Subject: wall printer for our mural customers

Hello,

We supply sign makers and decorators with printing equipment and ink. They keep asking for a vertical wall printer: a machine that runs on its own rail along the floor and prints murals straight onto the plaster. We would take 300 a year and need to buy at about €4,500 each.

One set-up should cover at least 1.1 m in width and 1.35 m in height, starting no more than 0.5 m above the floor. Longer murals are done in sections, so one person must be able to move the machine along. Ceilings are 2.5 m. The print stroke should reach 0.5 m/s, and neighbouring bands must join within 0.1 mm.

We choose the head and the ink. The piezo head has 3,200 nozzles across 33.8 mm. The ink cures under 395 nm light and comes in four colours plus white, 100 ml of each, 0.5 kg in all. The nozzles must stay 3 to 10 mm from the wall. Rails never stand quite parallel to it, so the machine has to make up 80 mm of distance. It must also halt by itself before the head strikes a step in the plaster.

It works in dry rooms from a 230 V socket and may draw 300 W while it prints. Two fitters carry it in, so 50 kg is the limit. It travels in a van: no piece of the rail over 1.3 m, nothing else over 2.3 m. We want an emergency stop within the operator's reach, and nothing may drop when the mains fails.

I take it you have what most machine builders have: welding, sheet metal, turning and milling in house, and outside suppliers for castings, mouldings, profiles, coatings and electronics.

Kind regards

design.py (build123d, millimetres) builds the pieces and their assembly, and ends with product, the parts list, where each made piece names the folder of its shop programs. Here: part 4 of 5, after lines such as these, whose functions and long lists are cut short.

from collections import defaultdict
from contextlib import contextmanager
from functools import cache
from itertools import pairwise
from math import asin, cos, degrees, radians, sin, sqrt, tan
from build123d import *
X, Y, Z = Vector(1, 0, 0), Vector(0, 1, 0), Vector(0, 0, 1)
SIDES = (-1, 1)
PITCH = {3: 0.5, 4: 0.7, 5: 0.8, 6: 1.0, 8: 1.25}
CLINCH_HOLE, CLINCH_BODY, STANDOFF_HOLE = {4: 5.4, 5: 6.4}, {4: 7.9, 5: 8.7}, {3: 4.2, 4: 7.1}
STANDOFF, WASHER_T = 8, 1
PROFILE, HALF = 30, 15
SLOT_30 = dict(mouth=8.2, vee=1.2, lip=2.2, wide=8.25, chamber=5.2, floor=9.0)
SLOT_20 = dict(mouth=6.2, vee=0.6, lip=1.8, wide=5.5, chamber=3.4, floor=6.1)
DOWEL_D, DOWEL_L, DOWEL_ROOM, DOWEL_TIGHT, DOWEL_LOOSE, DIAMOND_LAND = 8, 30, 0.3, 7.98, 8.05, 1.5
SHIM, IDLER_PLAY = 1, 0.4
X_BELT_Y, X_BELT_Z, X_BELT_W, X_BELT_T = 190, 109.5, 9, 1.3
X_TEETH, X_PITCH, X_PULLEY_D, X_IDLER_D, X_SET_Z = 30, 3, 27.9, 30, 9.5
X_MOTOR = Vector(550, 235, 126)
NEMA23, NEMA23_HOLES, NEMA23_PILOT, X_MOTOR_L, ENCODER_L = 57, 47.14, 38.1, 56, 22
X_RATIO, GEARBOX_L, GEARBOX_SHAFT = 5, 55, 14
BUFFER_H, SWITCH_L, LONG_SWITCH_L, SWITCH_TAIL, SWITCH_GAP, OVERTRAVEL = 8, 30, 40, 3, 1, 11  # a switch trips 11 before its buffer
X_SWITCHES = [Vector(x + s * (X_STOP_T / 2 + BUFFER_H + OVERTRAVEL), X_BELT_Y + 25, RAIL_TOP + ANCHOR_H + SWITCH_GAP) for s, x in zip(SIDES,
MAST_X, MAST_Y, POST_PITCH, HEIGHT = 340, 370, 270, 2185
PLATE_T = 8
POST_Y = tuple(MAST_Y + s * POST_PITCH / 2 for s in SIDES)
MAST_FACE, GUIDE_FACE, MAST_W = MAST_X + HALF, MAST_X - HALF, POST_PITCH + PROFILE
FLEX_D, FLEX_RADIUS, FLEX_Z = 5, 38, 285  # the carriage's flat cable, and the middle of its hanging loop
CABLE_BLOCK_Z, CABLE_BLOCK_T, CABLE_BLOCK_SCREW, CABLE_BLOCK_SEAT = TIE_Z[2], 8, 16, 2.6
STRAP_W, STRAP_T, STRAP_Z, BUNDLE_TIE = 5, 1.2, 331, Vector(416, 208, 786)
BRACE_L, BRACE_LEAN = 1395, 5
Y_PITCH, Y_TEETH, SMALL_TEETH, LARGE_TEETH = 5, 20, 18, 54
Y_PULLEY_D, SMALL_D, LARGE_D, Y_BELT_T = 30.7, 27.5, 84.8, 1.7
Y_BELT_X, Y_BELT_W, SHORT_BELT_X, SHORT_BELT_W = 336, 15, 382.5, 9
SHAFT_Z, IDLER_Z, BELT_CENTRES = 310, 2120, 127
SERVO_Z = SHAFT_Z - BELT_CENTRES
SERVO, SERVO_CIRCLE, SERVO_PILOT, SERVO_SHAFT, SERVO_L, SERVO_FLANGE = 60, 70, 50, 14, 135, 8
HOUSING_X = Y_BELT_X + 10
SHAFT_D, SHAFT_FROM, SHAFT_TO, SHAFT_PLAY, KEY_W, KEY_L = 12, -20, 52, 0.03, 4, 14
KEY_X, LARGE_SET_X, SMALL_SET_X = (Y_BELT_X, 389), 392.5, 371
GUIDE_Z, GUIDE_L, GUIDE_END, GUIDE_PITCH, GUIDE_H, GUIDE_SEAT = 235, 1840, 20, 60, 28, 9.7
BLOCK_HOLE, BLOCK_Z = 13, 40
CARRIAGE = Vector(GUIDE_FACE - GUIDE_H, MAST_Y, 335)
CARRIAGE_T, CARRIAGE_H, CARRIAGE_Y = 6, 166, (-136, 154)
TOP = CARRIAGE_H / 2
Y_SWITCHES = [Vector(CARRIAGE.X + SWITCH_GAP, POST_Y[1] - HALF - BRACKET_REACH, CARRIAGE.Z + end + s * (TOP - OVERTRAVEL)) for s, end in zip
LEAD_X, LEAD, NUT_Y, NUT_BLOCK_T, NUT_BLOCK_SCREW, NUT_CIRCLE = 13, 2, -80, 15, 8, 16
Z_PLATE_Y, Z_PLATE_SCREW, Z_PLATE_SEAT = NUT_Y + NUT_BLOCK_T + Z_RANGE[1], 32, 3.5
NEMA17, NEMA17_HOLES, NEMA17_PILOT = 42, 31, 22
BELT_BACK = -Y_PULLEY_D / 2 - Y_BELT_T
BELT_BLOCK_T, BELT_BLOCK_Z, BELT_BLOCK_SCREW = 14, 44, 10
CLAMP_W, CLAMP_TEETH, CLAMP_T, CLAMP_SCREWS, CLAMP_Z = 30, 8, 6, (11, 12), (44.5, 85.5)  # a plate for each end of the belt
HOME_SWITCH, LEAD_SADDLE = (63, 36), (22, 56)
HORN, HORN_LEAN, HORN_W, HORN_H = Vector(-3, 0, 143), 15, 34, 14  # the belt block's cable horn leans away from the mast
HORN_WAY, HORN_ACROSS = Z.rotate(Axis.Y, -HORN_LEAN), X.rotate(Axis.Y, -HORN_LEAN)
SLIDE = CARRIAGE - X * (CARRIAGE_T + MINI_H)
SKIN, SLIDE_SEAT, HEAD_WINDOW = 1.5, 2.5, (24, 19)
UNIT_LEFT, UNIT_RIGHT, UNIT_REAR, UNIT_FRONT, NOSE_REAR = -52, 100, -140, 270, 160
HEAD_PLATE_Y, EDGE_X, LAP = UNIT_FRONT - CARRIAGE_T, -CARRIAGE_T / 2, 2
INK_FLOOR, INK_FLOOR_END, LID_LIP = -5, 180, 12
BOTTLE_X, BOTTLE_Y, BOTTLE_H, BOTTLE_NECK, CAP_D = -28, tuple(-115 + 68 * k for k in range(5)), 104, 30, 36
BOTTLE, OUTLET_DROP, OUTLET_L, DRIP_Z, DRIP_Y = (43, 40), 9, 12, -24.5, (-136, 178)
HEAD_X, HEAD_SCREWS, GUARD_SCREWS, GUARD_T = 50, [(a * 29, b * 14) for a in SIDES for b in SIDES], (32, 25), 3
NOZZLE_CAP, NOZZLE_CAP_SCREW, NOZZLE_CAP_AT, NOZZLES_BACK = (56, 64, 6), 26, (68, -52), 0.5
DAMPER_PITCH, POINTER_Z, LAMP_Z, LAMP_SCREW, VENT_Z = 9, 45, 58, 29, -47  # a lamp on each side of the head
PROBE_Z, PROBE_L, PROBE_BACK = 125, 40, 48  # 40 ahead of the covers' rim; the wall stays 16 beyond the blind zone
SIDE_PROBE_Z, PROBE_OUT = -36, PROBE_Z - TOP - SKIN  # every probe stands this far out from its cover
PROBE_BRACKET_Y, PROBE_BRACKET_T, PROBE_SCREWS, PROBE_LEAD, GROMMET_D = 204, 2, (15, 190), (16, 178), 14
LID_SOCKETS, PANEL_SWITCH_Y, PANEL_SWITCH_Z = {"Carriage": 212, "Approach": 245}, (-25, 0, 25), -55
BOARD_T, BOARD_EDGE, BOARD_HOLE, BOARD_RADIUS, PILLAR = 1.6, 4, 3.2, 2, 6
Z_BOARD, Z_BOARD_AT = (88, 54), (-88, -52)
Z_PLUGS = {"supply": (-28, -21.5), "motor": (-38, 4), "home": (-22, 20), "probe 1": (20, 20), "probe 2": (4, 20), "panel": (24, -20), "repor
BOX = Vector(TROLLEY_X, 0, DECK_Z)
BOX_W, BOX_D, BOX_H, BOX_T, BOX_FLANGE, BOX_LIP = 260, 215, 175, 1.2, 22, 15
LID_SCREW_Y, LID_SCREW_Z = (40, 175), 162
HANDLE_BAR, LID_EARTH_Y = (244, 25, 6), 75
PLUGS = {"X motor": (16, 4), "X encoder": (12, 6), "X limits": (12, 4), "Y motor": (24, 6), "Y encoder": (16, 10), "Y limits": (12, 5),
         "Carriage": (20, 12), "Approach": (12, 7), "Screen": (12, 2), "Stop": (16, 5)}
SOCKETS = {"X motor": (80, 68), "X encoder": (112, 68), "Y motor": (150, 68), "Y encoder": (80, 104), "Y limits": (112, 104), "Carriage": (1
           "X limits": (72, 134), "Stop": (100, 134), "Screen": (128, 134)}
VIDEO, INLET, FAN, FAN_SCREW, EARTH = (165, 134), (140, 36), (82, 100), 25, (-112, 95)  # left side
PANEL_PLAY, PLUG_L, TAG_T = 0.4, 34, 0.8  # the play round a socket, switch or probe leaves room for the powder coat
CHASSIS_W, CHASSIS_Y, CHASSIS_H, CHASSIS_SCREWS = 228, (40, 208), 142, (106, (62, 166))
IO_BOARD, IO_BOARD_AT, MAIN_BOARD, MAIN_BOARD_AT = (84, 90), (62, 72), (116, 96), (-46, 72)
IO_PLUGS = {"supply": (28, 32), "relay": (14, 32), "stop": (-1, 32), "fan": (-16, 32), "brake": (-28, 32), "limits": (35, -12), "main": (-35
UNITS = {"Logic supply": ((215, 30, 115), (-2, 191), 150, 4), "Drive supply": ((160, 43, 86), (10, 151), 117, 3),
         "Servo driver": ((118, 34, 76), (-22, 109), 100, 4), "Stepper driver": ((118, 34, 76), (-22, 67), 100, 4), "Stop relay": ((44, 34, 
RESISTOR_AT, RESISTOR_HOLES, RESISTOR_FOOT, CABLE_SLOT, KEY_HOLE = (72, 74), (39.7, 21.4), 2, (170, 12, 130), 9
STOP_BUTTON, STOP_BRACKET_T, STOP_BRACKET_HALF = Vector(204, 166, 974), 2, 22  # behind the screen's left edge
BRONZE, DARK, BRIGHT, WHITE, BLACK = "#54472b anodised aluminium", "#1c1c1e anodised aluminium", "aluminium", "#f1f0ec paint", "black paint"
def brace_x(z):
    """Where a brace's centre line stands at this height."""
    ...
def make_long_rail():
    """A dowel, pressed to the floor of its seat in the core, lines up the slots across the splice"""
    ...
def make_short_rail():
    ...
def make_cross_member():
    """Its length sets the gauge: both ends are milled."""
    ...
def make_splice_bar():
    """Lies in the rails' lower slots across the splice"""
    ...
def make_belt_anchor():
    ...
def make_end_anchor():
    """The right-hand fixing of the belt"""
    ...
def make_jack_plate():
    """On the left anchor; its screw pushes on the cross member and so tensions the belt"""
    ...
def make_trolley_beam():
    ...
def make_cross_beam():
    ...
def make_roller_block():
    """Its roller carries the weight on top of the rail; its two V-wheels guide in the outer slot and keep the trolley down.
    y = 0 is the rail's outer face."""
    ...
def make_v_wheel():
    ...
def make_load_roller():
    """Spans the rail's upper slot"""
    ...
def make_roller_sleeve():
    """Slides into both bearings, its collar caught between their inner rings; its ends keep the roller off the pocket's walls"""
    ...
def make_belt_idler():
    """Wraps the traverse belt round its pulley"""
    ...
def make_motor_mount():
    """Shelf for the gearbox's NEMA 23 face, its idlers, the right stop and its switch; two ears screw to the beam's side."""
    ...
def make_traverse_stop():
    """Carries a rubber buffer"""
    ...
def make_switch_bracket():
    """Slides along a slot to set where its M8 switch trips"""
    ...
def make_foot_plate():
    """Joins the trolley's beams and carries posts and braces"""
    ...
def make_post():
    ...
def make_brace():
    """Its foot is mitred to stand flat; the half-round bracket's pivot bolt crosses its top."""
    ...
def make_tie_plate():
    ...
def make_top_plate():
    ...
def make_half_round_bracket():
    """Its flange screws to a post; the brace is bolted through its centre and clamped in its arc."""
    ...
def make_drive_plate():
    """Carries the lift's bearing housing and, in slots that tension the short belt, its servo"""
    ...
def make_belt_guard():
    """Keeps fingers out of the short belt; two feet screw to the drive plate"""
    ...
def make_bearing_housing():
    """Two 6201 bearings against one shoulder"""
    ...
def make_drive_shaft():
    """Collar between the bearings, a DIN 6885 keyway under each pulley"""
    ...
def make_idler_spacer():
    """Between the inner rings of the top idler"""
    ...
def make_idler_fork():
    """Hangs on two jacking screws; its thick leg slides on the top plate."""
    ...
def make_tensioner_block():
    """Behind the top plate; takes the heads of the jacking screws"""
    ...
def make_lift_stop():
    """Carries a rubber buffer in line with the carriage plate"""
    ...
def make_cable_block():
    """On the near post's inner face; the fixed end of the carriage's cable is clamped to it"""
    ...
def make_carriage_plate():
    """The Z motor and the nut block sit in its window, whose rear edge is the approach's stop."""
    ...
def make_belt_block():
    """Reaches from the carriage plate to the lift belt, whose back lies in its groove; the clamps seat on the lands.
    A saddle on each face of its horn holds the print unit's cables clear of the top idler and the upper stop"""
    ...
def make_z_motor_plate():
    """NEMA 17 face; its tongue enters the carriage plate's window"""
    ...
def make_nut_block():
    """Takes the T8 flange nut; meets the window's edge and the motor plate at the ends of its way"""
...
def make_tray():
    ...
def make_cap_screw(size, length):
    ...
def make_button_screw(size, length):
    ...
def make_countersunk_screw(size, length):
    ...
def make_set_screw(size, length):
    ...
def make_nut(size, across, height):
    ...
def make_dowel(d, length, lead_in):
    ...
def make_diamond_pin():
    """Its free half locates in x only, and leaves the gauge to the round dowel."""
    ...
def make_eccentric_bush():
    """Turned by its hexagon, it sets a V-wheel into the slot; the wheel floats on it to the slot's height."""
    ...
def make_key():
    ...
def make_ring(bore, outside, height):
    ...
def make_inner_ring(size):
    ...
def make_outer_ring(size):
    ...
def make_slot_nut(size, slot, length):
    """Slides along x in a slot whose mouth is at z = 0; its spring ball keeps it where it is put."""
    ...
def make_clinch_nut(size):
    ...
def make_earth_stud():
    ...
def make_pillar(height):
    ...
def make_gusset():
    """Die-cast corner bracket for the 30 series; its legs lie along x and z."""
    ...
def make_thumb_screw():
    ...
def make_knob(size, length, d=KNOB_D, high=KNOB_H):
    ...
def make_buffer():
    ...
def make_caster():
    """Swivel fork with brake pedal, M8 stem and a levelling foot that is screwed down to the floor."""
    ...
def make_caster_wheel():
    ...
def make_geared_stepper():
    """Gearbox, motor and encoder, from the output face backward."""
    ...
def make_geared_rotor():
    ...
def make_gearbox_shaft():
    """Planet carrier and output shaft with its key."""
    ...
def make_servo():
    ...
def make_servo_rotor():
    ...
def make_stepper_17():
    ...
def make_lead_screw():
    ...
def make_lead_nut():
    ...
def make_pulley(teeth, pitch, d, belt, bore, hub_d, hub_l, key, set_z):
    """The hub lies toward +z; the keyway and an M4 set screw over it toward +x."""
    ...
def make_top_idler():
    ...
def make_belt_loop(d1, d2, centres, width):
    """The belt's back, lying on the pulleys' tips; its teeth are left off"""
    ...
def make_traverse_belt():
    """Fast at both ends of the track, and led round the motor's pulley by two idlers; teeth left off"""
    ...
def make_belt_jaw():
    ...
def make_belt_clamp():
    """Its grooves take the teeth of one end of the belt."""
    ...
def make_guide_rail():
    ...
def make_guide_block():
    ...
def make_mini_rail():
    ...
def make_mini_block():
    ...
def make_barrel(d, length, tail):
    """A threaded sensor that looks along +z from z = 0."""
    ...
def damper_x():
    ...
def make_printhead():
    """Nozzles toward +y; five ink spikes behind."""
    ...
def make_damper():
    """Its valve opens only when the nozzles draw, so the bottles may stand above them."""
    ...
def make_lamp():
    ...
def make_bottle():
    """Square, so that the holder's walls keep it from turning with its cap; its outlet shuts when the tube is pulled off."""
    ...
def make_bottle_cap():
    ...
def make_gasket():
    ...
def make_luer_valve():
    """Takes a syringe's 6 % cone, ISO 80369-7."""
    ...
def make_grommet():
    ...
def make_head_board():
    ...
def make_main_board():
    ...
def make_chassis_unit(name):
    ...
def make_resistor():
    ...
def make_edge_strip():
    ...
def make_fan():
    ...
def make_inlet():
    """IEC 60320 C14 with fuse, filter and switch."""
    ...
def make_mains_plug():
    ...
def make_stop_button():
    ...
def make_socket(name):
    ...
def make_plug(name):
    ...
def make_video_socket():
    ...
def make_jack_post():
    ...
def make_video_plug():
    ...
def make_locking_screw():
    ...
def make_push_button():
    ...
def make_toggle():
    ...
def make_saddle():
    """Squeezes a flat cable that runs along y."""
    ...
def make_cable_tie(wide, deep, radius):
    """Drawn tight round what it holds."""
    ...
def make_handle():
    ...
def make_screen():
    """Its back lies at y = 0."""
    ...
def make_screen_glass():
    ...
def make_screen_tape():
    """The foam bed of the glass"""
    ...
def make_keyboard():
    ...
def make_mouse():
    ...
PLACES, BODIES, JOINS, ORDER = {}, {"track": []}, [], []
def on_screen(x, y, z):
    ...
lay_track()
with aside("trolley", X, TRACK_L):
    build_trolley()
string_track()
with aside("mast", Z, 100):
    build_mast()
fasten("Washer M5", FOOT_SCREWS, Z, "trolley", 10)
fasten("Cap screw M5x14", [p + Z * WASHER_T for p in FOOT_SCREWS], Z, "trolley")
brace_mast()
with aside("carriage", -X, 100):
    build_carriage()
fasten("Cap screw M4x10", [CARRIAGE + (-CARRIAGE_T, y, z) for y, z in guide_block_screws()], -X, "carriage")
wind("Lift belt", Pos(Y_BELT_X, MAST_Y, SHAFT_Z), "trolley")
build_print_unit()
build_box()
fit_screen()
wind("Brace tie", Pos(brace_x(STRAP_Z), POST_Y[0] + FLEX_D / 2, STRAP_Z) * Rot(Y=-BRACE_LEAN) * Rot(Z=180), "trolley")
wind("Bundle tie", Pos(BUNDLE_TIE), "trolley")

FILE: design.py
# ======================================================================== Cables and tubes


def lead(d, *stops, finish="black rubber"):
    """A cable through these points; a body's name among them holds from there on, and (point, way) fixes its heading."""
    body, points = "trolley", []
    for stop in stops:
        if isinstance(stop, str):
            body = stop
        else:
            point, way = stop if isinstance(stop, tuple) and len(stop) == 2 else (stop, None)
            points.append((body, Vector(point), way))
    through = []
    for k, (body, point, way) in enumerate(points):
        way = way or sum(((b[1] - a[1]).normalized() for a, b in pairwise(points[max(k - 1, 0):k + 2])), Vector())
        through.append([body, [round(v, 1) for v in point], [round(v, 2) for v in way.normalized()]])
    return {"d": d, "finish": finish, "through": through}


def twin(d, *stops, finishes=("red rubber", "black rubber")):
    """Both leads of a part, one above the other."""
    leads = [lead(d, *stops, finish=finish) for finish in finishes]
    for s, wire in zip(SIDES, leads):
        for _, point, _ in wire["through"]:
            point[2] += s * (d / 2 + 1)
    return leads


def flat(*stops):
    """A flat cable, as two leads side by side."""
    leads = [lead(FLEX_D, *stops) for _ in SIDES]
    for s, wire in zip(SIDES, leads):
        last = Y
        for _, point, way in wire["through"]:
            side = Vector(way).cross(Z if abs(way[2]) < 0.5 else Y).normalized()
            last = side if side.dot(last) > 0 else -side
            point[:] = [round(v, 1) for v in Vector(point) + last * s * FLEX_D / 2]
    return leads


def within(origin, *points):
    return [origin + p for p in points]


def terminal(unit, x, way):
    (_, _, height), (middle, y), *_ = UNITS[unit]
    return BOX + (middle + x, y, STANDOFF + BOX_T + height), way


def from_plug(name):
    return BOX + (BOX_W / 2 + PLUG_L, *(VIDEO if name == "video" else SOCKETS[name])), X


def to_socket(name):
    y, z = VIDEO if name == "video" else SOCKETS[name]
    return BOX + (BOX_W / 2 - (14 if name == "video" else 12), y, z), X


def lid_plug(name, out=PLUG_L):
    return SLIDE + (BOTTLE_X, LID_SOCKETS[name], TOP + SKIN + out)


def io_plug(name):
    x, z = IO_PLUGS[name]
    return BOX + (IO_BOARD_AT[0] + x, CHASSIS_Y[0] + BOX_T - STANDOFF - BOARD_T, STANDOFF + IO_BOARD_AT[1] + z)


def z_plug(name):
    y, z = Z_PLUGS[name]
    return SLIDE + (-CARRIAGE_T - PILLAR - BOARD_T, Z_BOARD_AT[0] - y, Z_BOARD_AT[1] + z)


def from_board(name, pass_x):
    """Leaves the IO board and passes back through the slot above it."""
    return [(io_plug(name), -Y), io_plug(name) + (0, -16, 10), BOX + (pass_x, 19, 134), (BOX + (pass_x, 41, 138), Y)]


def tail(face, way, length):
    """Where the lead enters a switch."""
    return face - way * (length + SWITCH_TAIL), way


def box_wiring():
    red, grey, brown = "red rubber", "grey rubber", "brown rubber"
    return [
        lead(4, (BOX + (-94, 146, 40), X), *within(BOX, (-79, 149, 58), (-80, 156, 110), (-74, 172, 143)), terminal("Logic supply", -62, -Z), finish=brown),
        lead(4, terminal("Logic supply", -52, Z), *within(BOX, (-40, 178, 146), (40, 136, 130), (76, 113, 100)), terminal("Stop relay", 8, -Z), finish=brown),
        lead(4, terminal("Stop relay", -8, Z), *within(BOX, (65, 113, 98), (67, 134, 117)), terminal("Drive supply", 60, -Z), finish=brown),
        lead(2.5, (BOX + (-94, 126, 32), X), *within(BOX, (-85, 114, 30), (-100, 103, 22)), (BOX + (EARTH[0], EARTH[1] + 4.4, BOX_T + 1.5 * TAG_T), -Z), finish="green rubber"),
        lead(2.5, (BOX + (2.5 * BOX_T - BOX_W / 2 + TAG_T, LID_EARTH_Y, LID_SCREW_Z - 4.4), X), *within(BOX, (-104, 70, 146), (-94, 110, 120), (-98, 70, 80), (-100, 86, 26)),
             (BOX + (EARTH[0], EARTH[1] - 4.4, BOX_T + 1.5 * TAG_T), -Z), finish="green rubber"),
        lead(4, terminal("Drive supply", 40, Z), BOX + (41, 131, 115), terminal("Servo driver", 52, -Z), finish=red),
        *[lead(2, terminal("Servo driver", 21 + 3 * s, Z), *within(BOX, (25, 96 + 3 * s, 106), (60 + 10 * s, 84, 62)), (BOX + (RESISTOR_AT[0] + 29 * s, RESISTOR_AT[1], 18), -Z), finish=grey) for s in SIDES],
        lead(4, terminal("Servo driver", 44, Z), BOX + (22, 88, 106), terminal("Stepper driver", 44, -Z), finish=red),
        lead(4, *from_board("supply", 80), *within(BOX, (68, 90, 148), (54, 168, 146)), terminal("Logic supply", 50, -Z), finish=red),
        lead(3, *from_board("relay", 70), BOX + (72, 85, 120), terminal("Stop relay", 0, -Z), finish=grey),
        *twin(2, *from_board("stop", 60), *within(BOX, (72, 72, 140), (96, 97, 135)), to_socket("Stop")),
        lead(2, *from_board("stop", 56), BOX + (62, 85, 118), terminal("Stop relay", -4, -Z), finish=grey),
        lead(2, terminal("Servo driver", -10, Z), *within(BOX, (-18, 106, 114), (80, 101, 130)), to_socket("Stop"), finish=grey),
        lead(2, terminal("Servo driver", -14, Z), BOX + (-36, 88, 104), terminal("Stepper driver", -14, -Z), finish=grey),
        *twin(1.5, *from_board("fan", 50), *within(BOX, (10, 58, 152), (-80, 58, 145), (-104, 56, 128)), (BOX + (-113.8, 56, 118), -X)),
        lead(3, *from_board("brake", 40), *within(BOX, (50, 70, 130), (98, 118, 92), (102, 144, 72)), to_socket("Y motor"), finish=grey),
        lead(3, *from_board("limits", 75), *within(BOX, (84, 80, 128), (100, 108, 107)), to_socket("Y limits"), finish=grey),
        lead(3, *from_board("limits", 78), BOX + (92, 67, 136), to_socket("X limits"), finish=grey),
        lead(3, (io_plug("main"), -Y), BOX + (17, 11, 74), (BOX + (4, 22.2, 80), Y), finish=grey),
        lead(3, (BOX + (-80, 22.2, 121), -Y), BOX + (-77, 11, 131), (BOX + (-72, 41, 138), Y), BOX + (-70, 62, 118), terminal("Stepper driver", -48, -Z), finish=grey),
        lead(3, (BOX + (-58, 22.2, 121), -Y), BOX + (-57, 11, 131), (BOX + (-56, 41, 138), Y), BOX + (-62, 95, 122), terminal("Servo driver", -42, -Z), finish=grey),
        lead(3, (BOX + (-35, 22.2, 121), -Y), BOX + (-32, 11, 131), (BOX + (-28, 41, 138), Y), *within(BOX, (30, 120, 140), (96, 150, 116)), to_socket("Carriage"), finish="orange rubber"),
        lead(3, (BOX + (-12, 22.2, 121), -Y), BOX + (-10, 11, 131), (BOX + (-8, 41, 138), Y), *within(BOX, (45, 130, 150), (95, 163, 136)), to_socket("video"), finish="blue rubber"),
        lead(3, terminal("Logic supply", 70, Z), *within(BOX, (74, 176, 143), (96, 133, 138)), to_socket("Screen"), finish=red),
        lead(3, terminal("Logic supply", 84, Z), *within(BOX, (88, 178, 140), (96, 140, 120), (90, 113, 90)), terminal("Stop relay", 16, -Z), finish=red),
        lead(3, terminal("Stop relay", -16, Z), *within(BOX, (62, 114, 92), (92, 124, 104), (102, 146, 105)), to_socket("Carriage"), finish=red),
        lead(4, terminal("Stepper driver", 52, Z), *within(BOX, (48, 70, 102), (88, 78, 76)), to_socket("X motor")),
        lead(3, terminal("Stepper driver", 20, Z), *within(BOX, (30, 75, 114), (96, 106, 80)), to_socket("X encoder")),
        lead(4, terminal("Servo driver", 32, Z), *within(BOX, (40, 118, 112), (90, 122, 90), (101, 143, 73)), to_socket("Y motor")),
        lead(3, terminal("Servo driver", 10, Z), *within(BOX, (20, 100, 122), (85, 83, 108)), to_socket("Y encoder")),
    ]


def mast_wiring():
    motor, window, behind = X_MOTOR + (NEMA23 / 2, 0, GEARBOX_L), MAST_FACE + PLATE_T / 2, BOX_D + 2.5
    limits = [from_plug("Y limits"), (574, 128, 248), (580, 196, 278), (535, 280, 272), (440, 424, 207)]
    fixed = Vector(MAST_X, POST_Y[0] + HALF + CABLE_BLOCK_T + FLEX_D / 2, CABLE_BLOCK_Z)
    moving, strap = Vector(Y_BELT_X, fixed.Y + 2 * FLEX_RADIUS, CARRIAGE.Z + CLAMP_Z[0]), Vector(brace_x(STRAP_Z), POST_Y[0] + HALF + FLEX_D / 2, STRAP_Z)
    horn = CARRIAGE + HORN + Y * (BELT_BACK - BELT_BLOCK_T - FLEX_D / 2)
    return [
        lead(7, (BOX + (-BOX_W / 2 - 26, INLET[0] - 8, INLET[1]), -X), (198, 105, 168), (205, 20, 152), (245, -38, 128), (300, -48, 70), (383, -62, 10), (465, -155, 4), (554, -235, 4)),
        lead(6, from_plug("X motor"), (590, 76, 190), (624, 64, 140), (618, 100, 108), (612, 150, 130), (620, 205, 195), (606, 232, 222), (motor + Z * 44, -X)),
        lead(5, from_plug("X encoder"), (574, 108, 188), (568, 75, 140), (586, 62, 110), (606, 100, 135), (612, 190, 225), (600, 230, 246), (motor + (-1.5, 0, X_MOTOR_L + ENCODER_L / 2), -X)),
        lead(6, from_plug("Y motor"), (574, 160, 222), (570, 194, 266), (540, 250, 274), (505, 290, 248), (450, 298, 205), ((window, 300, 190), -X), (292, 302, 185), ((266, MAST_Y - 40, SERVO_Z), Y)),
        lead(5, from_plug("Y encoder"), (592, 100, 250), (598, 184, 284), (535, 262, 284), (450, 288, 222), ((window, 286, 205), -X), (262, 294, 190), ((234, MAST_Y - 40, SERVO_Z), Y)),
        lead(3, from_plug("X limits"), (580, 90, 258), (570, 176, 190), (528, 190, 168), ((519, 203, 166), Y), ((509, behind + 0.2, 166), -X), ((310, behind, 170), -X), (250, behind, 180),
             tail(X_SWITCHES[0], -Z, LONG_SWITCH_L)),
        lead(3, from_plug("X limits"), (592, 86, 266), (628, 160, 236), (613, 208, 190), tail(X_SWITCHES[1], -Z, SWITCH_L)),
        lead(3, *limits, ((window, 448, 190), -X), (346, 460, 205), ((351, 473, 240), Z), tail(Y_SWITCHES[0], -X, LONG_SWITCH_L)),
        lead(3, *limits, ((window, 440, 205), -X), (346, 452, 230), (346, 458, 280), (341, 480, 310), ((MAST_X, 495, 345), Z), ((MAST_X, 495, 1980), Z), (344, 484, 2012),
             ((351, 473, 2045), Z), tail(Y_SWITCHES[1], -X, LONG_SWITCH_L)),
        lead(4, from_plug("Screen"), (573, 140, 287), (597, 170, 348), (547, 192, 385), (503, 206, 436), (499, 208, 552), (433, 208, 640), (430, 208, 740), (BUNDLE_TIE + (2, -2, 0), Z),
             (392, 205, 812), (340, 200, 816), (314, 150, 860), on_screen(4, -13, -82)),
        lead(5, from_plug("video"), (570, 180, 288), (540, 205, 345), (470, 211, 470), (422, 211, 700), (BUNDLE_TIE + (0, 2.5, 0), Z), (388, 208, 842), (352, 180, 866), (332, 125, 885), on_screen(20, -13, -82)),
        lead(4, from_plug("Stop"), (582, 116, 282), (560, 190, 322), (520, 207, 372), (464, 206, 480), (418, 206, 700), (BUNDLE_TIE + (-2, -2, 0), Z), (384, 212, 830), (335, 208, 880), (300, 206, 945),
             (290, 198, 982), (271, 175, 984), (STOP_BUTTON + X * 40, -X)),
        # Its hanging loop bends only in its own plane and pays out for the lift; its arch on the carriage pays out for the approach.
        *flat(from_plug("Carriage"), (582, 168, 256), (574, 215, 294), (530, 262, 296), (492, 258, 298), (strap, Vector(-tan(radians(BRACE_LEAN)), 0, 1)), (436, 262, 515), (408, 266, 690), (400, 270, 860),
              ((402, 270, 1150), Z), ((372, 266, 1192), -X), (fixed + Z * 24, -Z), (fixed - Z * 24, -Z), "carriage", ((338, fixed.Y, FLEX_Z), -Z), ((337, fixed.Y + FLEX_RADIUS, FLEX_Z - FLEX_RADIUS), Y),
              ((moving.X, moving.Y, FLEX_Z), Z), (moving, Z), (moving + Z * 8, Z), (horn - HORN_WAY * 8, HORN_WAY), (horn + HORN_WAY * 8, HORN_WAY), (275, 357, 552), (262, 425, 598),
              "print unit", (254, 525, 588), (252, 575, 520), (lid_plug("Carriage"), -Z)),
    ]


def unit_wiring():
    unit, grey, head_y, outlet = "print unit", "grey rubber", HEAD_PLATE_Y - 26, INK_FLOOR - OUTLET_DROP
    tubes = [lead(3, unit, (SLIDE + (BOTTLE_X, y + OUTLET_L, outlet), Y), *[(SLIDE + (lane, y + 50, outlet), Y)] * (k < 4), (SLIDE + (lane, 180, outlet), Y), SLIDE + (lane + 10, 196, 5 * k - 8),
                  (SLIDE + (-3, 196, 8 * k + 2), X), SLIDE + (HEAD_X + x - 12, 196, 38), (SLIDE + (HEAD_X + x, head_y - 30, 20), -Z))
             for k, (y, x, lane) in enumerate(zip(BOTTLE_Y, damper_x()[::-1], (-45, -41.5, -38, -34.5, BOTTLE_X)))]
    clip, horn = CARRIAGE + (FLEX_D / 2, *LEAD_SADDLE), CARRIAGE + HORN + Y * (BELT_BACK + Y_BELT_T + FLEX_D / 2)
    home_way, motor_way = [[(clip + (0, 8, 2 * s), -Y), (clip + (0, -8, 2 * s), -Y), ((clip.X + 3 + 2 * s, horn.Y, CARRIAGE.Z + TOP), Z),
                            *[(horn + HORN_ACROSS * 2 * s + HORN_WAY * 8 * end, HORN_WAY) for end in SIDES],
                            (280, 380, 550), (271, 455, 596), unit, (264, 558, 582), (258, 608, 518), (lid_plug("Approach"), -Z)] for s in SIDES]
    inward = [unit, (lid_plug("Approach", -12), -Z), *within(SLIDE, (-42, 238, 54), (-45, 226, 0), (-45, 190, -34), (-44, 100, -33), (-42, -15, -33))]
    probe_end = UNIT_FRONT - PROBE_BACK - PROBE_L - 5
    probes = [(k, s, [SLIDE + (36, 164, s * (PROBE_Z - 6)), (SLIDE + (HEAD_X, probe_end, s * PROBE_Z), Y)]) for k, s in enumerate(SIDES, 1)]
    # The side probes' leads leave by the lower grommet and share the plugs of the other two.
    probes += [(k, -1, [SLIDE + (x + 9 * s, 166, -TOP - 10), SLIDE + (x + 30 * s, 166, SIDE_PROBE_Z - 12), (SLIDE + (x + s * PROBE_OUT, probe_end, SIDE_PROBE_Z), Y)])
               for k, (s, x) in enumerate(zip(SIDES, (UNIT_LEFT, UNIT_RIGHT)), 1)]
    return tubes + [
        lead(5, unit, (lid_plug("Carriage", -12), -Z), *within(SLIDE, (-38, 210, 30), (-42, 206, -18), (-43, 172, -46)), (SLIDE + (-24, 147, -48), X), finish=grey),
        lead(2, unit, (lid_plug("Carriage", -12), -Z), *within(SLIDE, (-32, 216, 20), (-36, 204, -28), (-38, 150, -30), (-36, -60, -30), (-30, -108, -46)), (z_plug("report"), X), finish=grey),
        *[lead(1, unit, (SLIDE + (-19, 98, z), -X), *within(SLIDE, (-33, 120, z), (-30, 178, z / 2 - 18)), (SLIDE + (-3, 192, z / 4 - 26), X), SLIDE + (14, 230, z / 4), (SLIDE + (HEAD_X - 24, 250, z / 4 + 4), X),
               finish="white plastic") for z in (-30.5, -73.5)],
        *[wire for s in SIDES for wire in twin(2, unit, (SLIDE + (-24, 147, -62), -X), *within(SLIDE, (-34, 160, -58), (-22, 180, -42)), (SLIDE + (-3, 192, -40), X), SLIDE + (20, 198, s * 44 - 8),
                                               (SLIDE + (HEAD_X - 26, 214, s * LAMP_Z), Y))],
        *twin(1, unit, (SLIDE + (-24, 147, -40), -X), *within(SLIDE, (-34, 172, -36), (-22, 208, -12), (-24, 220, 36)), (SLIDE + (BOTTLE_X, 237, POINTER_Z), Y)),
        lead(3, unit, (SLIDE + (-21, 129, -66), -X), *within(SLIDE, (-36, 105, -72), (-34, -40, -74)), (z_plug("supply"), X), finish=grey),
        *[lead(3, unit, (z_plug(f"probe {k}"), -X), z_plug(f"probe {k}") + (-16, 20, -2), *within(SLIDE, (-24, 20, -38), (-36, 70, -38), (-34, 164, -44)), (SLIDE + (-3, 188, -30 + 12 * s), X),
               (SLIDE + (*PROBE_LEAD, s * (TOP - 14)), Z * s), (SLIDE + (*PROBE_LEAD, s * (TOP + 4)), Z * s), *ends, finish=grey) for k, s, ends in probes],
        *[wire for y in PANEL_SWITCH_Y for wire in twin(1, unit, (z_plug("panel"), -X), *within(SLIDE, (-32, -96, -70), (-30, -60, -66), (-22, y - 10, -60)), (SLIDE + (UNIT_LEFT + 18, y, PANEL_SWITCH_Z), -X))],
        lead(3, *inward, SLIDE + (-28, -42, -46), (z_plug("motor"), X)),
        lead(2.5, *inward, SLIDE + (-28, -58, -32), (z_plug("home"), X)),
        lead(FLEX_D, "carriage", (CARRIAGE + (LEAD_X, Z_PLATE_Y + PLATE_T + 30, NEMA17 / 2), Z), *within(CARRIAGE, (11, 70, 44), (6, 54, 58)), *motor_way),
        lead(2.5, "carriage", (tail(SLIDE + (SWITCH_GAP, *HOME_SWITCH), -X, SWITCH_L)[0], X), *within(CARRIAGE, (28, 58, 46), (18, 48, 54)), *home_way),
    ]


# Rails. Mains, 110 to 240 V, 300 W while printing and 560 W while the lift starts: cord, fused inlet, three-core leads to the Logic supply and, through the
#   Stop relay's first contact, to the Drive supply; earth to the studs of tub and lid, and by a core of the Y motor's lead to the mast. The track carries no wiring.
#   48 V, 8.3 A (Drive supply; 100 W while printing, 330 W at the lift's peak): Servo driver (Y servo, 7 A, 20 A peak; plugs Y motor, 25 A, and Y encoder;
#     the Braking resistor takes the 31 W of the way down) and Stepper driver (X motor, 4 A; plugs X motor and X encoder).
#   24 V, 8.3 A (Logic supply; 150 W while printing): IO board, and from it Main board and Fan; Touchscreen (plug Screen); through the relay's second contact
#     the Head board (plug Carriage), and from it Printhead, the UV lamp that trails the head (3.3 A; the other is dark), Laser pointer and Z controller.
# IO board: four Limit switches (plugs X limits and Y limits); the Stop button's first contact (plug Stop) in series with the Stop relay's coil and the
#   lift's brake (0.4 A, plug Y motor). Its second contact opens both drivers' safe-torque-off inputs, so a stop cuts the drives by two ways.
#   The relay's mirror contact tells the Main board, which refuses to start on a welded contact.
# Z controller: Z motor (1 A) and home switch (plug Approach), four Distance probes, Jog buttons and Sensing switch. Two cores of plug Carriage take its
#   report and its clear line to the Main board, which halts lift and traverse when that line opens. The Touchscreen sends print data by the blue plug.
CABLES = box_wiring() + mast_wiring() + unit_wiring()


# ======================================================================== The product

CASTER_NAME = "swivel caster 40 mm with brake, levelling foot and M8 stem"
X_MOTOR_NAME = "closed-loop stepper motor NEMA 23, 1.2 N m, with 1000-line encoder and planetary gearbox 5 : 1 for 400 N of side load"
SERVO_NAME = "servo motor 60 mm, 48 V 200 W, 0.64 N m, with 2500-line encoder and brake 1.3 N m"
Z_MOTOR_NAME = "stepper motor NEMA 17, 0.4 N m, with lead screw T8 x 2 and flange nut"
SCREEN_NAME = "touch panel computer 9 inch, 24 V 15 W, VESA 75"
PATCH = "with locking patch DIN 267-27"


def copies(piece, shape):
    return [place * shape for place in PLACES[piece]]


def made(folder, material, finish, threads=()):
    return {"folder": folder, "material": material, "finish": finish, **({"threads": threads} if threads else {})}


def bought(name, finish, material, grams, threads=()):
    return {"bought": name, "finish": finish, "material": material, "grams": grams, **({"threads": threads} if threads else {})}


def female(d, start, way, length, pitch=None):
    return {"male": False, "d": d, "pitch": pitch or PITCH[d], "from": list(start), "to": list(Vector(start) + way * length)}


def male(d, start, way, length, pitch=None):
    return {**female(d, start, way, length, pitch), "male": True}


def slot_thread(size, slot):
    return [female(size, (0, 0, -slot["lip"]), -Z, slot["floor"] - 1 - slot["lip"])]


def unit_threads(name):
    return [female(UNITS[name][3], (s * UNITS[name][2] / 2, 0, 0), Z, 6) for s in SIDES]


def connector(name, part):
    shell, pins = PLUGS[name]
    words = f"keyed round locking {part} {shell} mm, {pins} pins, {25 if shell > 20 else 8 if shell > 12 else 5} A"
    if part == "plug":
        return bought(words, "dark grey paint", "zinc", round(shell**2 / 16), [female(shell, (0, 0, 2.5), Z, 5.5, 1)])
    return bought(words, "steel", "zinc", round(shell**2 / 28), [male(shell, (0, 0, 0), -Z, 8, 1), male(shell, (0, 0, 2), Z, 6, 1)])


def socket_nut(shell):
    return bought(f"panel nut M{shell} x 1", "steel", "brass", round(shell / 5), [female(shell, (0, 0, 0), Z, 3, 1)])


def hinge(name, on, piece, axis, number=1):
    return {"name": name, "type": "hinge", "on": on, "moves": name, "at": list(PLACES[piece][number - 1].position), "axis": list(axis)}


if __name__ == "__main__":
    assembly = Compound(children=[
        *copies("Long rail", make_long_rail()),  # Long rail
        *copies("Short rail", make_short_rail()),  # Short rail
        *copies("Cross member", make_cross_member()),  # Cross member
        *copies("Splice bar", make_splice_bar()),  # Splice bar
        *copies("Belt anchor", make_belt_anchor()),  # Belt anchor
        *copies("End anchor", make_end_anchor()),  # End anchor
        *copies("Jack plate", make_jack_plate()),  # Jack plate
        *copies("Trolley beam", make_trolley_beam()),  # Trolley beam
        *copies("Cross beam", make_cross_beam()),  # Cross beam
        *copies("Roller block", make_roller_block()),  # Roller block
        *copies("V-wheel", make_v_wheel()),  # V-wheel
        *copies("Load roller", make_load_roller()),  # Load roller
        *copies("Roller sleeve", make_roller_sleeve()),  # Roller sleeve
        *copies("Switch bracket", make_switch_bracket()),  # Switch bracket
        *copies("Probe bracket", make_probe_bracket()),  # Probe bracket
        *copies("Handle bar", make_handle_bar()),  # Handle bar
        *copies("Belt idler", make_belt_idler()),  # Belt idler
        *copies("Motor mount", make_motor_mount()),  # Motor mount
        *copies("Traverse stop", make_traverse_stop()),  # Traverse stop
        *copies("Foot plate", make_foot_plate()),  # Foot plate
        *copies("Post", make_post()),  # Post
        *copies("Brace", make_brace()),  # Brace
        *copies("Tie plate", make_tie_plate()),  # Tie plate
        *copies("Top plate", make_top_plate()),  # Top plate
        *copies("Half-round bracket", make_half_round_bracket()),  # Half-round bracket
        *copies("Drive plate", make_drive_plate()),  # Drive plate
        *copies("Belt guard", make_belt_guard()),  # Belt guard
        *copies("Bearing housing", make_bearing_housing()),  # Bearing housing
        *copies("Drive shaft", make_drive_shaft()),  # Drive shaft
        *copies("Idler spacer", make_idler_spacer()),  # Idler spacer
        *copies("Idler fork", make_idler_fork()),  # Idler fork
        *copies("Tensioner block", make_tensioner_block()),  # Tensioner block
        *copies("Lift stop", make_lift_stop()),  # Lift stop
        *copies("Cable block", make_cable_block()),  # Cable block
        *copies("Carriage plate", make_carriage_plate()),  # Carriage plate
        *copies("Belt block", make_belt_block()),  # Belt block
        *copies("Z motor plate", make_z_motor_plate()),  # Z motor plate
        *copies("Nut block", make_nut_block()),  # Nut block
        *copies("Slide plate", make_slide_plate()),  # Slide plate
        *copies("Head plate", make_head_plate()),  # Head plate
        *copies("Skew block", make_skew_block()),  # Skew block
        *copies("Nozzle guard", make_nozzle_guard()),  # Nozzle guard
        *copies("Nozzle cap", make_nozzle_cap()),  # Nozzle cap
        *copies("Ink holder", make_ink_holder()),  # Ink holder
        *copies("Drip tray", make_drip_tray()),  # Drip tray
        *copies("Ink lid", make_ink_lid()),  # Ink lid
        *copies("Board cover", make_board_cover()),  # Board cover
        *copies("Nose cover", make_nose_cover()),  # Nose cover
        *copies("Z controller", make_z_controller()),  # Z controller
        *copies("IO board", make_io_board()),  # IO board
        *copies("Box tub", make_box_tub()),  # Box tub
        *copies("Box lid", make_box_lid()),  # Box lid
        *copies("Front panel", make_front_panel()),  # Front panel
        *copies("Chassis", make_chassis()),  # Chassis
        *copies("Arm base", make_arm_base()),  # Arm base
        *copies("Screen arm", make_screen_arm()),  # Screen arm
        *copies("Stop bracket", make_stop_bracket()),  # Stop bracket
        *copies("Knuckle", make_knuckle()),  # Knuckle
        *copies("Screen yoke", make_screen_yoke()),  # Screen yoke
        *copies("Tray", make_tray()),  # Tray
        *copies("Caster", make_caster()),  # Caster
        *copies("Caster wheel", make_caster_wheel()),  # Caster wheel
        *copies("Splice dowel", make_dowel(DOWEL_D, DOWEL_L, 0.8)),  # Splice dowel
        *copies("Diamond pin", make_diamond_pin()),  # Diamond pin
        *copies("Head dowel", make_dowel(3, 10, 0.3)),  # Head dowel
        *copies("Gusset", make_gusset()),  # Gusset
        *copies("Eccentric bush", make_eccentric_bush()),  # Eccentric bush
        *copies("Thumb screw", make_thumb_screw()),  # Thumb screw
        *copies("Anchor knob", make_knob(6, 12)),  # Anchor knob
        *copies("Box knob", make_knob(5, 25)),  # Box knob
        *copies("Cap knob", make_knob(4, 10, 12, 8)),  # Cap knob
        *copies("X motor", make_geared_stepper()),  # X motor
        *copies("X motor rotor", make_geared_rotor()),  # X motor rotor
        *copies("X gearbox shaft", make_gearbox_shaft()),  # X gearbox shaft
        *copies("X pulley", make_pulley(X_TEETH, X_PITCH, X_PULLEY_D, X_BELT_W, GEARBOX_SHAFT, 26, 13.5, 5, X_SET_Z)),  # X pulley
        *copies("Traverse belt", make_traverse_belt()),  # Traverse belt
        *copies("Belt jaw", make_belt_jaw()),  # Belt jaw
        *copies("Y servo", make_servo()),  # Y servo
        *copies("Y servo rotor", make_servo_rotor()),  # Y servo rotor
        *copies("Small pulley", make_pulley(SMALL_TEETH, Y_PITCH, SMALL_D, SHORT_BELT_W, SERVO_SHAFT, 28, 16, 5, SHORT_BELT_X - SMALL_SET_X)),  # Small pulley
        *copies("Large pulley", make_pulley(LARGE_TEETH, Y_PITCH, LARGE_D, SHORT_BELT_W, SHAFT_D, 26, 15.5, KEY_W, LARGE_SET_X - SHORT_BELT_X)),  # Large pulley
        *copies("Lift pulley", make_pulley(Y_TEETH, Y_PITCH, Y_PULLEY_D, Y_BELT_W, SHAFT_D, 16, HOUSING_X - Y_BELT_X, KEY_W, 0)),  # Lift pulley
        *copies("Key", make_key()),  # Key
        *copies("Top idler", make_top_idler()),  # Top idler
        *copies("Short belt", make_belt_loop(SMALL_D, LARGE_D, BELT_CENTRES, SHORT_BELT_W)),  # Short belt
        *copies("Lift belt", make_belt_loop(Y_PULLEY_D, Y_PULLEY_D, IDLER_Z - SHAFT_Z, Y_BELT_W)),  # Lift belt
        *copies("Belt clamp", make_belt_clamp()),  # Belt clamp
        *copies("Guide rail", make_guide_rail()),  # Guide rail
        *copies("Guide block", make_guide_block()),  # Guide block
        *copies("Mini rail", make_mini_rail()),  # Mini rail
        *copies("Mini block", make_mini_block()),  # Mini block
        *copies("Z motor", make_stepper_17()),  # Z motor
        *copies("Lead screw", make_lead_screw()),  # Lead screw
        *copies("Lead nut", make_lead_nut()),  # Lead nut
        *copies("Buffer", make_buffer()),  # Buffer
        *copies("Limit switch", make_barrel(8, SWITCH_L, SWITCH_TAIL)),  # Limit switch
        *copies("Long limit switch", make_barrel(8, LONG_SWITCH_L, SWITCH_TAIL)),  # Long limit switch
        *copies("Printhead", make_printhead()),  # Printhead
        *copies("Damper", make_damper()),  # Damper
        *copies("Cap gasket", make_gasket()),  # Cap gasket
        *copies("Luer valve", make_luer_valve()),  # Luer valve
        *copies("Ink bottle", make_bottle()),  # Ink bottle
        *copies("Bottle cap", make_bottle_cap()),  # Bottle cap
        *copies("UV lamp", make_lamp()),  # UV lamp
        *copies("Distance probe", make_barrel(18, PROBE_L, 5)),  # Distance probe
        *copies("Probe nut", make_nut(18, 24, 4)),  # Probe nut
        *copies("Laser pointer", make_barrel(12, 30, 3)),  # Laser pointer
        *copies("Pointer nut", make_nut(12, 17, 4)),  # Pointer nut
        *copies("Grommet", make_grommet()),  # Grommet
        *copies("Head board", make_head_board()),  # Head board
        *copies("Jog button", make_push_button()),  # Jog button
        *copies("Button nut", make_nut(7, 10, 2)),  # Button nut

        *copies("Sensing switch", make_toggle()),  # Sensing switch
        *copies("Switch nut", make_nut(6, 9, 2)),  # Switch nut
        *copies("Cable saddle", make_saddle()),  # Cable saddle
        *copies("Brace tie", make_cable_tie(PROFILE, PROFILE + FLEX_D, 2)),  # Brace tie
        *copies("Bundle tie", make_cable_tie(9, 9.5, 4)),  # Bundle tie
        *copies("Main board", make_main_board()),  # Main board
        *copies("Drive supply", make_chassis_unit("Drive supply")),  # Drive supply
        *copies("Logic supply", make_chassis_unit("Logic supply")),  # Logic supply
        *copies("Servo driver", make_chassis_unit("Servo driver")),  # Servo driver
        *copies("Stepper driver", make_chassis_unit("Stepper driver")),  # Stepper driver
        *copies("Stop relay", make_chassis_unit("Stop relay")),  # Stop relay
        *copies("Braking resistor", make_resistor()),  # Braking resistor
        *copies("Edge strip", make_edge_strip()),  # Edge strip
        *copies("Fan", make_fan()),  # Fan
        *copies("Mains inlet", make_inlet()),  # Mains inlet
        *copies("Mains plug", make_mains_plug()),  # Mains plug
        *copies("Stop button", make_stop_button()),  # Stop button
        *copies("Stop button nut", make_nut(22, 27, 6)),  # Stop button nut
        *copies("X motor socket", make_socket("X motor")),  # X motor socket
        *copies("X motor plug", make_plug("X motor")),  # X motor plug
        *copies("X encoder socket", make_socket("X encoder")),  # X encoder socket
        *copies("X encoder plug", make_plug("X encoder")),  # X encoder plug
        *copies("X limits socket", make_socket("X limits")),  # X limits socket
        *copies("X limits plug", make_plug("X limits")),  # X limits plug
        *copies("Y motor socket", make_socket("Y motor")),  # Y motor socket
        *copies("Y motor plug", make_plug("Y motor")),  # Y motor plug
        *copies("Y encoder socket", make_socket("Y encoder")),  # Y encoder socket
        *copies("Y encoder plug", make_plug("Y encoder")),  # Y encoder plug
        *copies("Y limits socket", make_socket("Y limits")),  # Y limits socket
        *copies("Y limits plug", make_plug("Y limits")),  # Y limits plug
        *copies("Carriage socket", make_socket("Carriage")),  # Carriage socket
        *copies("Carriage plug", make_plug("Carriage")),  # Carriage plug
        *copies("Approach socket", make_socket("Approach")),  # Approach socket
        *copies("Approach plug", make_plug("Approach")),  # Approach plug
        *copies("Screen socket", make_socket("Screen")),  # Screen socket
        *copies("Screen plug", make_plug("Screen")),  # Screen plug
        *copies("Stop socket", make_socket("Stop")),  # Stop socket
        *copies("Stop plug", make_plug("Stop")),  # Stop plug
        *copies("Socket nut M12", make_nut(12, 15, 3)),  # Socket nut M12
        *copies("Socket nut M16", make_nut(16, 19, 3)),  # Socket nut M16
        *copies("Socket nut M20", make_nut(20, 24, 3)),  # Socket nut M20
        *copies("Socket nut M24", make_nut(24, 28, 3)),  # Socket nut M24
        *copies("Video socket", make_video_socket()),  # Video socket
        *copies("Video plug", make_video_plug()),  # Video plug
        *copies("Jack post", make_jack_post()),  # Jack post
        *copies("Locking screw", make_locking_screw()),  # Locking screw
        *copies("Handle", make_handle()),  # Handle
        *copies("Touchscreen", make_screen()),  # Touchscreen
        *copies("Screen glass", make_screen_glass()),  # Screen glass
        *copies("Screen tape", make_screen_tape()),  # Screen tape
        *copies("Keyboard", make_keyboard()),  # Keyboard
        *copies("Mouse", make_mouse()),  # Mouse
        *copies("Bearing 625 inner ring", make_inner_ring("625")),  # Bearing 625 inner ring
        *copies("Bearing 688 inner ring", make_inner_ring("688")),  # Bearing 688 inner ring
        *copies("Bearing 608 inner ring", make_inner_ring("608")),  # Bearing 608 inner ring
        *copies("Bearing 6201 inner ring", make_inner_ring("6201")),  # Bearing 6201 inner ring
        *copies("Bearing 625 outer ring", make_outer_ring("625")),  # Bearing 625 outer ring
        *copies("Bearing 688 outer ring", make_outer_ring("688")),  # Bearing 688 outer ring
        *copies("Bearing 608 outer ring", make_outer_ring("608")),  # Bearing 608 outer ring
        *copies("Bearing 6201 outer ring", make_outer_ring("6201")),  # Bearing 6201 outer ring
        *copies("Shim ring M5", make_ring(5.1, 8, SHIM)),  # Shim ring M5
        *copies("Shim ring M8", make_ring(8.1, 12, SHIM)),  # Shim ring M8
        *copies("Slot nut M4", make_slot_nut(4, SLOT_30, 16)),  # Slot nut M4
        *copies("Slot nut M5", make_slot_nut(5, SLOT_30, 16)),  # Slot nut M5
        *copies("Slot nut M6", make_slot_nut(6, SLOT_30, 16)),  # Slot nut M6
        *copies("Slot nut M8", make_slot_nut(8, SLOT_30, 16)),  # Slot nut M8
        *copies("Small slot nut M5", make_slot_nut(5, SLOT_20, 10)),  # Small slot nut M5
        *copies("Pillar", make_pillar(PILLAR)),  # Pillar
        *copies("Clinch nut", make_clinch_nut(4)),  # Clinch nut
        *copies("Clinch nut M5", make_clinch_nut(5)),  # Clinch nut M5
        *copies("Board standoff", make_ring(3, STANDOFF_HOLE[3], STANDOFF)),  # Board standoff
        *copies("Chassis standoff", make_ring(4, STANDOFF_HOLE[4], STANDOFF)),  # Chassis standoff
        *copies("Earth stud", make_earth_stud()),  # Earth stud
        *copies("Toothed washer", make_ring(4.3, 8, TAG_T)),  # Toothed washer
        *copies("Earth tag", make_ring(4.3, 9, TAG_T)),  # Earth tag
        *copies("Washer M5", make_ring(5.3, 10, WASHER_T)),  # Washer M5
        *copies("Lock nut M5", make_nut(5, 8, 6.2)),  # Lock nut M5
        *copies("Lock nut M4", make_nut(4, 7, 5)),  # Lock nut M4
        *copies("Lock nut M3", make_nut(3, 5.5, 4)),  # Lock nut M3
        *copies("Nut M4", make_nut(4, 7, 3.2)),  # Nut M4
        *copies("Thin nut M8x1", make_nut(8, 13, 4)),  # Thin nut M8x1
        *copies("Button screw M4x12", make_button_screw(4, 12)),  # Button screw M4x12
        *copies("Button screw M4x40", make_button_screw(4, 40)),  # Button screw M4x40
        *copies("Button screw M5x16", make_button_screw(5, 16)),  # Button screw M5x16
        *copies("Button screw M5x20", make_button_screw(5, 20)),  # Button screw M5x20
        *copies("Button screw M5x50", make_button_screw(5, 50)),  # Button screw M5x50
        *copies("Cap screw M3x6", make_cap_screw(3, 6)),  # Cap screw M3x6
        *copies("Cap screw M3x8", make_cap_screw(3, 8)),  # Cap screw M3x8
        *copies("Cap screw M3x10", make_cap_screw(3, 10)),  # Cap screw M3x10
        *copies("Cap screw M4x10", make_cap_screw(4, 10)),  # Cap screw M4x10
        *copies("Cap screw M4x12", make_cap_screw(4, 12)),  # Cap screw M4x12
        *copies("Cap screw M4x16", make_cap_screw(4, 16)),  # Cap screw M4x16
        *copies("Cap screw M5x10", make_cap_screw(5, 10)),  # Cap screw M5x10
        *copies("Cap screw M5x12", make_cap_screw(5, 12)),  # Cap screw M5x12
        *copies("Cap screw M5x14", make_cap_screw(5, 14)),  # Cap screw M5x14
        *copies("Cap screw M5x16", make_cap_screw(5, 16)),  # Cap screw M5x16
        *copies("Cap screw M5x25", make_cap_screw(5, 25)),  # Cap screw M5x25
        *copies("Cap screw M5x30", make_cap_screw(5, 30)),  # Cap screw M5x30
        *copies("Cap screw M5x45", make_cap_screw(5, 45)),  # Cap screw M5x45
        *copies("Cap screw M6x10", make_cap_screw(6, 10)),  # Cap screw M6x10
        *copies("Cap screw M6x12", make_cap_screw(6, 12)),  # Cap screw M6x12
        *copies("Cap screw M6x16", make_cap_screw(6, 16)),  # Cap screw M6x16
        *copies("Cap screw M6x20", make_cap_screw(6, 20)),  # Cap screw M6x20
        *copies("Cap screw M8x25", make_cap_screw(8, 25)),  # Cap screw M8x25
        *copies("Cap screw M8x35", make_cap_screw(8, 35)),  # Cap screw M8x35
        *copies("Countersunk screw M3x8", make_countersunk_screw(3, 8)),  # Countersunk screw M3x8
        *copies("Countersunk screw M3x12", make_countersunk_screw(3, 12)),  # Countersunk screw M3x12
        *copies("Set screw M4x10", make_set_screw(4, 10)),  # Set screw M4x10
        *copies("Thread lock cap screw M4x16", make_cap_screw(4, 16)),  # Thread lock cap screw M4x16
        *copies("Thread lock cap screw M5x10", make_cap_screw(5, 10)),  # Thread lock cap screw M5x10
        *copies("Thread lock cap screw M5x40", make_cap_screw(5, 40)),  # Thread lock cap screw M5x40
        *copies("Thread lock cap screw M6x12", make_cap_screw(6, 12)),  # Thread lock cap screw M6x12
        *copies("Thread lock screw M3x6", make_button_screw(3, 6)),  # Thread lock screw M3x6
        *copies("Thread lock screw M4x6", make_button_screw(4, 6)),  # Thread lock screw M4x6
        *copies("Thread lock screw M4x8", make_button_screw(4, 8)),  # Thread lock screw M4x8
        *copies("Thread lock screw M5x8", make_button_screw(5, 8)),  # Thread lock screw M5x8
        *copies("Thread lock screw M5x10", make_button_screw(5, 10)),  # Thread lock screw M5x10
        *copies("Thread lock screw M5x25", make_button_screw(5, 25)),  # Thread lock screw M5x25
        *copies("Thread lock set screw M4x4", make_set_screw(4, 4)),  # Thread lock set screw M4x4
        *copies("Thread lock set screw M3x20", make_set_screw(3, 20)),  # Thread lock set screw M3x20
    ])

    NOZZLES = SLIDE + (HEAD_X, UNIT_FRONT + GUARD_T - NOZZLES_BACK, 0)
    product = {
        "name": "Vertical wall mural printer",
        "yearly": 300,
        "pieces": {
            "Long rail": made("long_rail", "aluminium 6063-T6", BRONZE),
            "Short rail": made("short_rail", "aluminium 6063-T6", BRONZE),
            "Cross member": made("cross_member", "aluminium 6063-T6", BRONZE),
            "Splice bar": made("splice_bar", "mild steel S235", "zinc steel"),
            "Belt anchor": made("belt_anchor", "aluminium 6061-T6", BRIGHT),
            "End anchor": made("end_anchor", "aluminium 6061-T6", BRONZE),
            "Jack plate": made("jack_plate", "aluminium 6061-T6", BRIGHT),
            "Trolley beam": made("trolley_beam", "aluminium 6063-T6", BRONZE),
            "Cross beam": made("cross_beam", "aluminium 6063-T6", BRONZE),
            "Roller block": made("roller_block", "aluminium 6061-T6", BRIGHT),
            "V-wheel": made("v_wheel", "acetal (POM)", "white plastic"),
            "Load roller": made("load_roller", "acetal (POM)", "white plastic"),
            "Roller sleeve": made("roller_sleeve", "steel C45", "blackened steel"),
            "Switch bracket": made("switch_bracket", "aluminium 5052-H32", BLACK),
            "Probe bracket": made("probe_bracket", "aluminium 5052-H32", WHITE),
            "Handle bar": made("handle_bar", "aluminium 6061-T6", BRIGHT),
            "Belt idler": made("belt_idler", "aluminium 6061-T6", BRIGHT),
            "Motor mount": made("motor_mount", "aluminium 6061-T6", DARK),
            "Traverse stop": made("traverse_stop", "aluminium 6061-T6", DARK),
            "Foot plate": made("foot_plate", "aluminium 6061-T6", DARK),
            "Post": made("post", "aluminium 6063-T6", BRONZE),
            "Brace": made("brace", "aluminium 6063-T6", BRONZE),
            "Tie plate": made("tie_plate", "aluminium 5052-H32", WHITE),
            "Top plate": made("top_plate", "aluminium 6061-T6", BRIGHT),
            "Half-round bracket": made("half_round_bracket", "steel DC01", WHITE),
            "Drive plate": made("drive_plate", "aluminium 6061-T6", DARK),
            "Belt guard": made("belt_guard", "aluminium 5052-H32", BLACK),
            "Bearing housing": made("bearing_housing", "aluminium 6061-T6", DARK),
            "Drive shaft": made("drive_shaft", "steel C45", "blackened steel"),
            "Idler spacer": made("idler_spacer", "aluminium 6061-T6", BRIGHT),
            "Idler fork": made("idler_fork", "aluminium 6061-T6", DARK),
            "Tensioner block": made("tensioner_block", "aluminium 6061-T6", BRIGHT),
            "Lift stop": made("lift_stop", "aluminium 6061-T6", BRIGHT),
            "Cable block": made("cable_block", "aluminium 6061-T6", DARK),
            "Carriage plate": made("carriage_plate", "aluminium 6061-T6", BRIGHT),
            "Belt block": made("belt_block", "aluminium 6061-T6", DARK),
            "Z motor plate": made("z_motor_plate", "aluminium 6061-T6", BRIGHT),
            "Nut block": made("nut_block", "aluminium 6061-T6", BRIGHT),
            "Slide plate": made("slide_plate", "aluminium 6061-T6", BRIGHT),
            "Head plate": made("head_plate", "aluminium 6061-T6", BRIGHT),
            "Skew block": made("skew_block", "aluminium 6061-T6", BRIGHT),
            "Nozzle guard": made("nozzle_guard", "stainless steel 304", "stainless steel"),
            "Nozzle cap": made("nozzle_cap", "aluminium 6061-T6", DARK),
            "Ink holder": made("ink_holder", "aluminium 5052-H32", WHITE),
            "Drip tray": made("drip_tray", "aluminium 5052-H32", BRIGHT),
            "Ink lid": made("ink_lid", "aluminium 5052-H32", WHITE),
            "Board cover": made("board_cover", "aluminium 5052-H32", WHITE),
            "Nose cover": made("nose_cover", "aluminium 5052-H32", WHITE),
            "Z controller": made("z_controller", "FR4", "green plastic"),
            "IO board": made("io_board", "FR4", "green plastic"),
            "Box tub": made("box_tub", "steel DC01", WHITE),
            "Box lid": made("box_lid", "steel DC01", WHITE),
            "Front panel": made("front_panel", "steel DC01", WHITE),
            "Chassis": made("chassis", "galvanised steel DX51D", "zinc steel"),
            "Arm base": made("arm_base", "aluminium 6061-T6", DARK),
            "Screen arm": made("screen_arm", "aluminium 6061-T6", DARK),
            "Stop bracket": made("stop_bracket", "structural steel S355", "yellow paint"),
            "Knuckle": made("knuckle", "aluminium 6061-T6", DARK),
            "Screen yoke": made("screen_yoke", "steel DC01", BLACK),
            "Tray": made("tray", "structural steel S355", BLACK),
            "Caster": bought(CASTER_NAME, "zinc steel", "steel", 110, [male(8, (0, 0, 0), Z, 8)]),
            "Caster wheel": bought(CASTER_NAME, "black rubber", "PA6", 25),
            "Splice dowel": {"bought": "ISO2338 8x30"},
            "Diamond pin": bought("diamond locating pin 8 m6 x 30", "steel", "steel", 10),
            "Head dowel": {"bought": "ISO2338 3x10"},
            "Gusset": bought("die-cast corner bracket 3030", "black paint", "aluminium", 20),
            "Eccentric bush": bought("eccentric bush 8 mm for V-wheels, throw 0.5, bore 5", "steel", "steel", 4),
            "Thumb screw": bought("knob screw M6 x 8", "black plastic", "steel", 12, [male(6, (0, 0, 0), -Z, 8)]),
            "Anchor knob": bought("knob screw M6 x 12", "black plastic", "steel", 8, [male(6, (0, 0, 0), -Z, 12)]),
            "Box knob": bought("knob screw M5 x 25", "black plastic", "steel", 8, [male(5, (0, 0, 0), -Z, 25)]),
            "Cap knob": bought("knob screw M4 x 10", "black plastic", "steel", 3, [male(4, (0, 0, 0), -Z, 10)]),
            "X motor": bought(X_MOTOR_NAME, "black paint", "steel", 1300),
            "X motor rotor": bought(X_MOTOR_NAME, "steel", "steel", 210),
            "X gearbox shaft": bought(X_MOTOR_NAME, "steel", "steel", 190),
            "X pulley": bought("timing pulley HTD 3M, 30 teeth, bore 14 with keyway", "aluminium", "aluminium", 21, [female(4, (13, 0, X_SET_Z), -X, 3.7)]),
            "Traverse belt": bought("toothed belt HTD 3M, 9 wide, steel cord, open", "black rubber", "TPU", 45),
            "Belt jaw": bought("toothed clamp plate HTD 3M", "aluminium", "aluminium", 2),
            "Y servo": bought(SERVO_NAME, "black paint", "steel", 1150),
            "Y servo rotor": bought(SERVO_NAME, "steel", "steel", 350),
            "Small pulley": bought("timing pulley HTD 5M, 18 teeth, bore 14 with keyway", "aluminium", "aluminium", 25, [female(4, (14, 0, SHORT_BELT_X - SMALL_SET_X), -X, 4.7)]),
            "Large pulley": bought("timing pulley HTD 5M, 54 teeth, bore 12 with keyway", "black paint", "aluminium", 180, [female(4, (13, 0, LARGE_SET_X - SHORT_BELT_X), -X, 5.2)]),
            "Lift pulley": bought("timing pulley HTD 5M, 20 teeth, bore 12 with keyway", "aluminium", "aluminium", 29, [female(4, (13, 0, 0), -X, 5.2)]),
            "Key": bought("parallel key DIN 6885 A 4 x 4 x 14", "steel", "steel", 1.7),
            "Top idler": bought("toothed idler HTD 5M, 20 teeth, bored for two 608 bearings", "aluminium", "aluminium", 22),
            "Short belt": bought("toothed belt HTD 440-5M-9", "black rubber", "rubber CR", 14),
            "Lift belt": bought("toothed belt HTD 5M, 15 wide, steel cord", "dark grey rubber", "TPU", 230),
            "Belt clamp": bought("toothed clamp plate HTD 5M, 8 teeth", "aluminium", "aluminium", 15),
            "Guide rail": bought("profile rail HGR15, 1840 long", "steel", "steel", 2670),
            "Guide block": bought("linear guide block HGH15CA", "steel", "steel", 180, [female(4, (a * BLOCK_HOLE, b * BLOCK_HOLE, GUIDE_H), -Z, 5) for a in SIDES for b in SIDES]),
            "Mini rail": bought("profile rail MGN9, 239 long", "steel", "steel", 91),
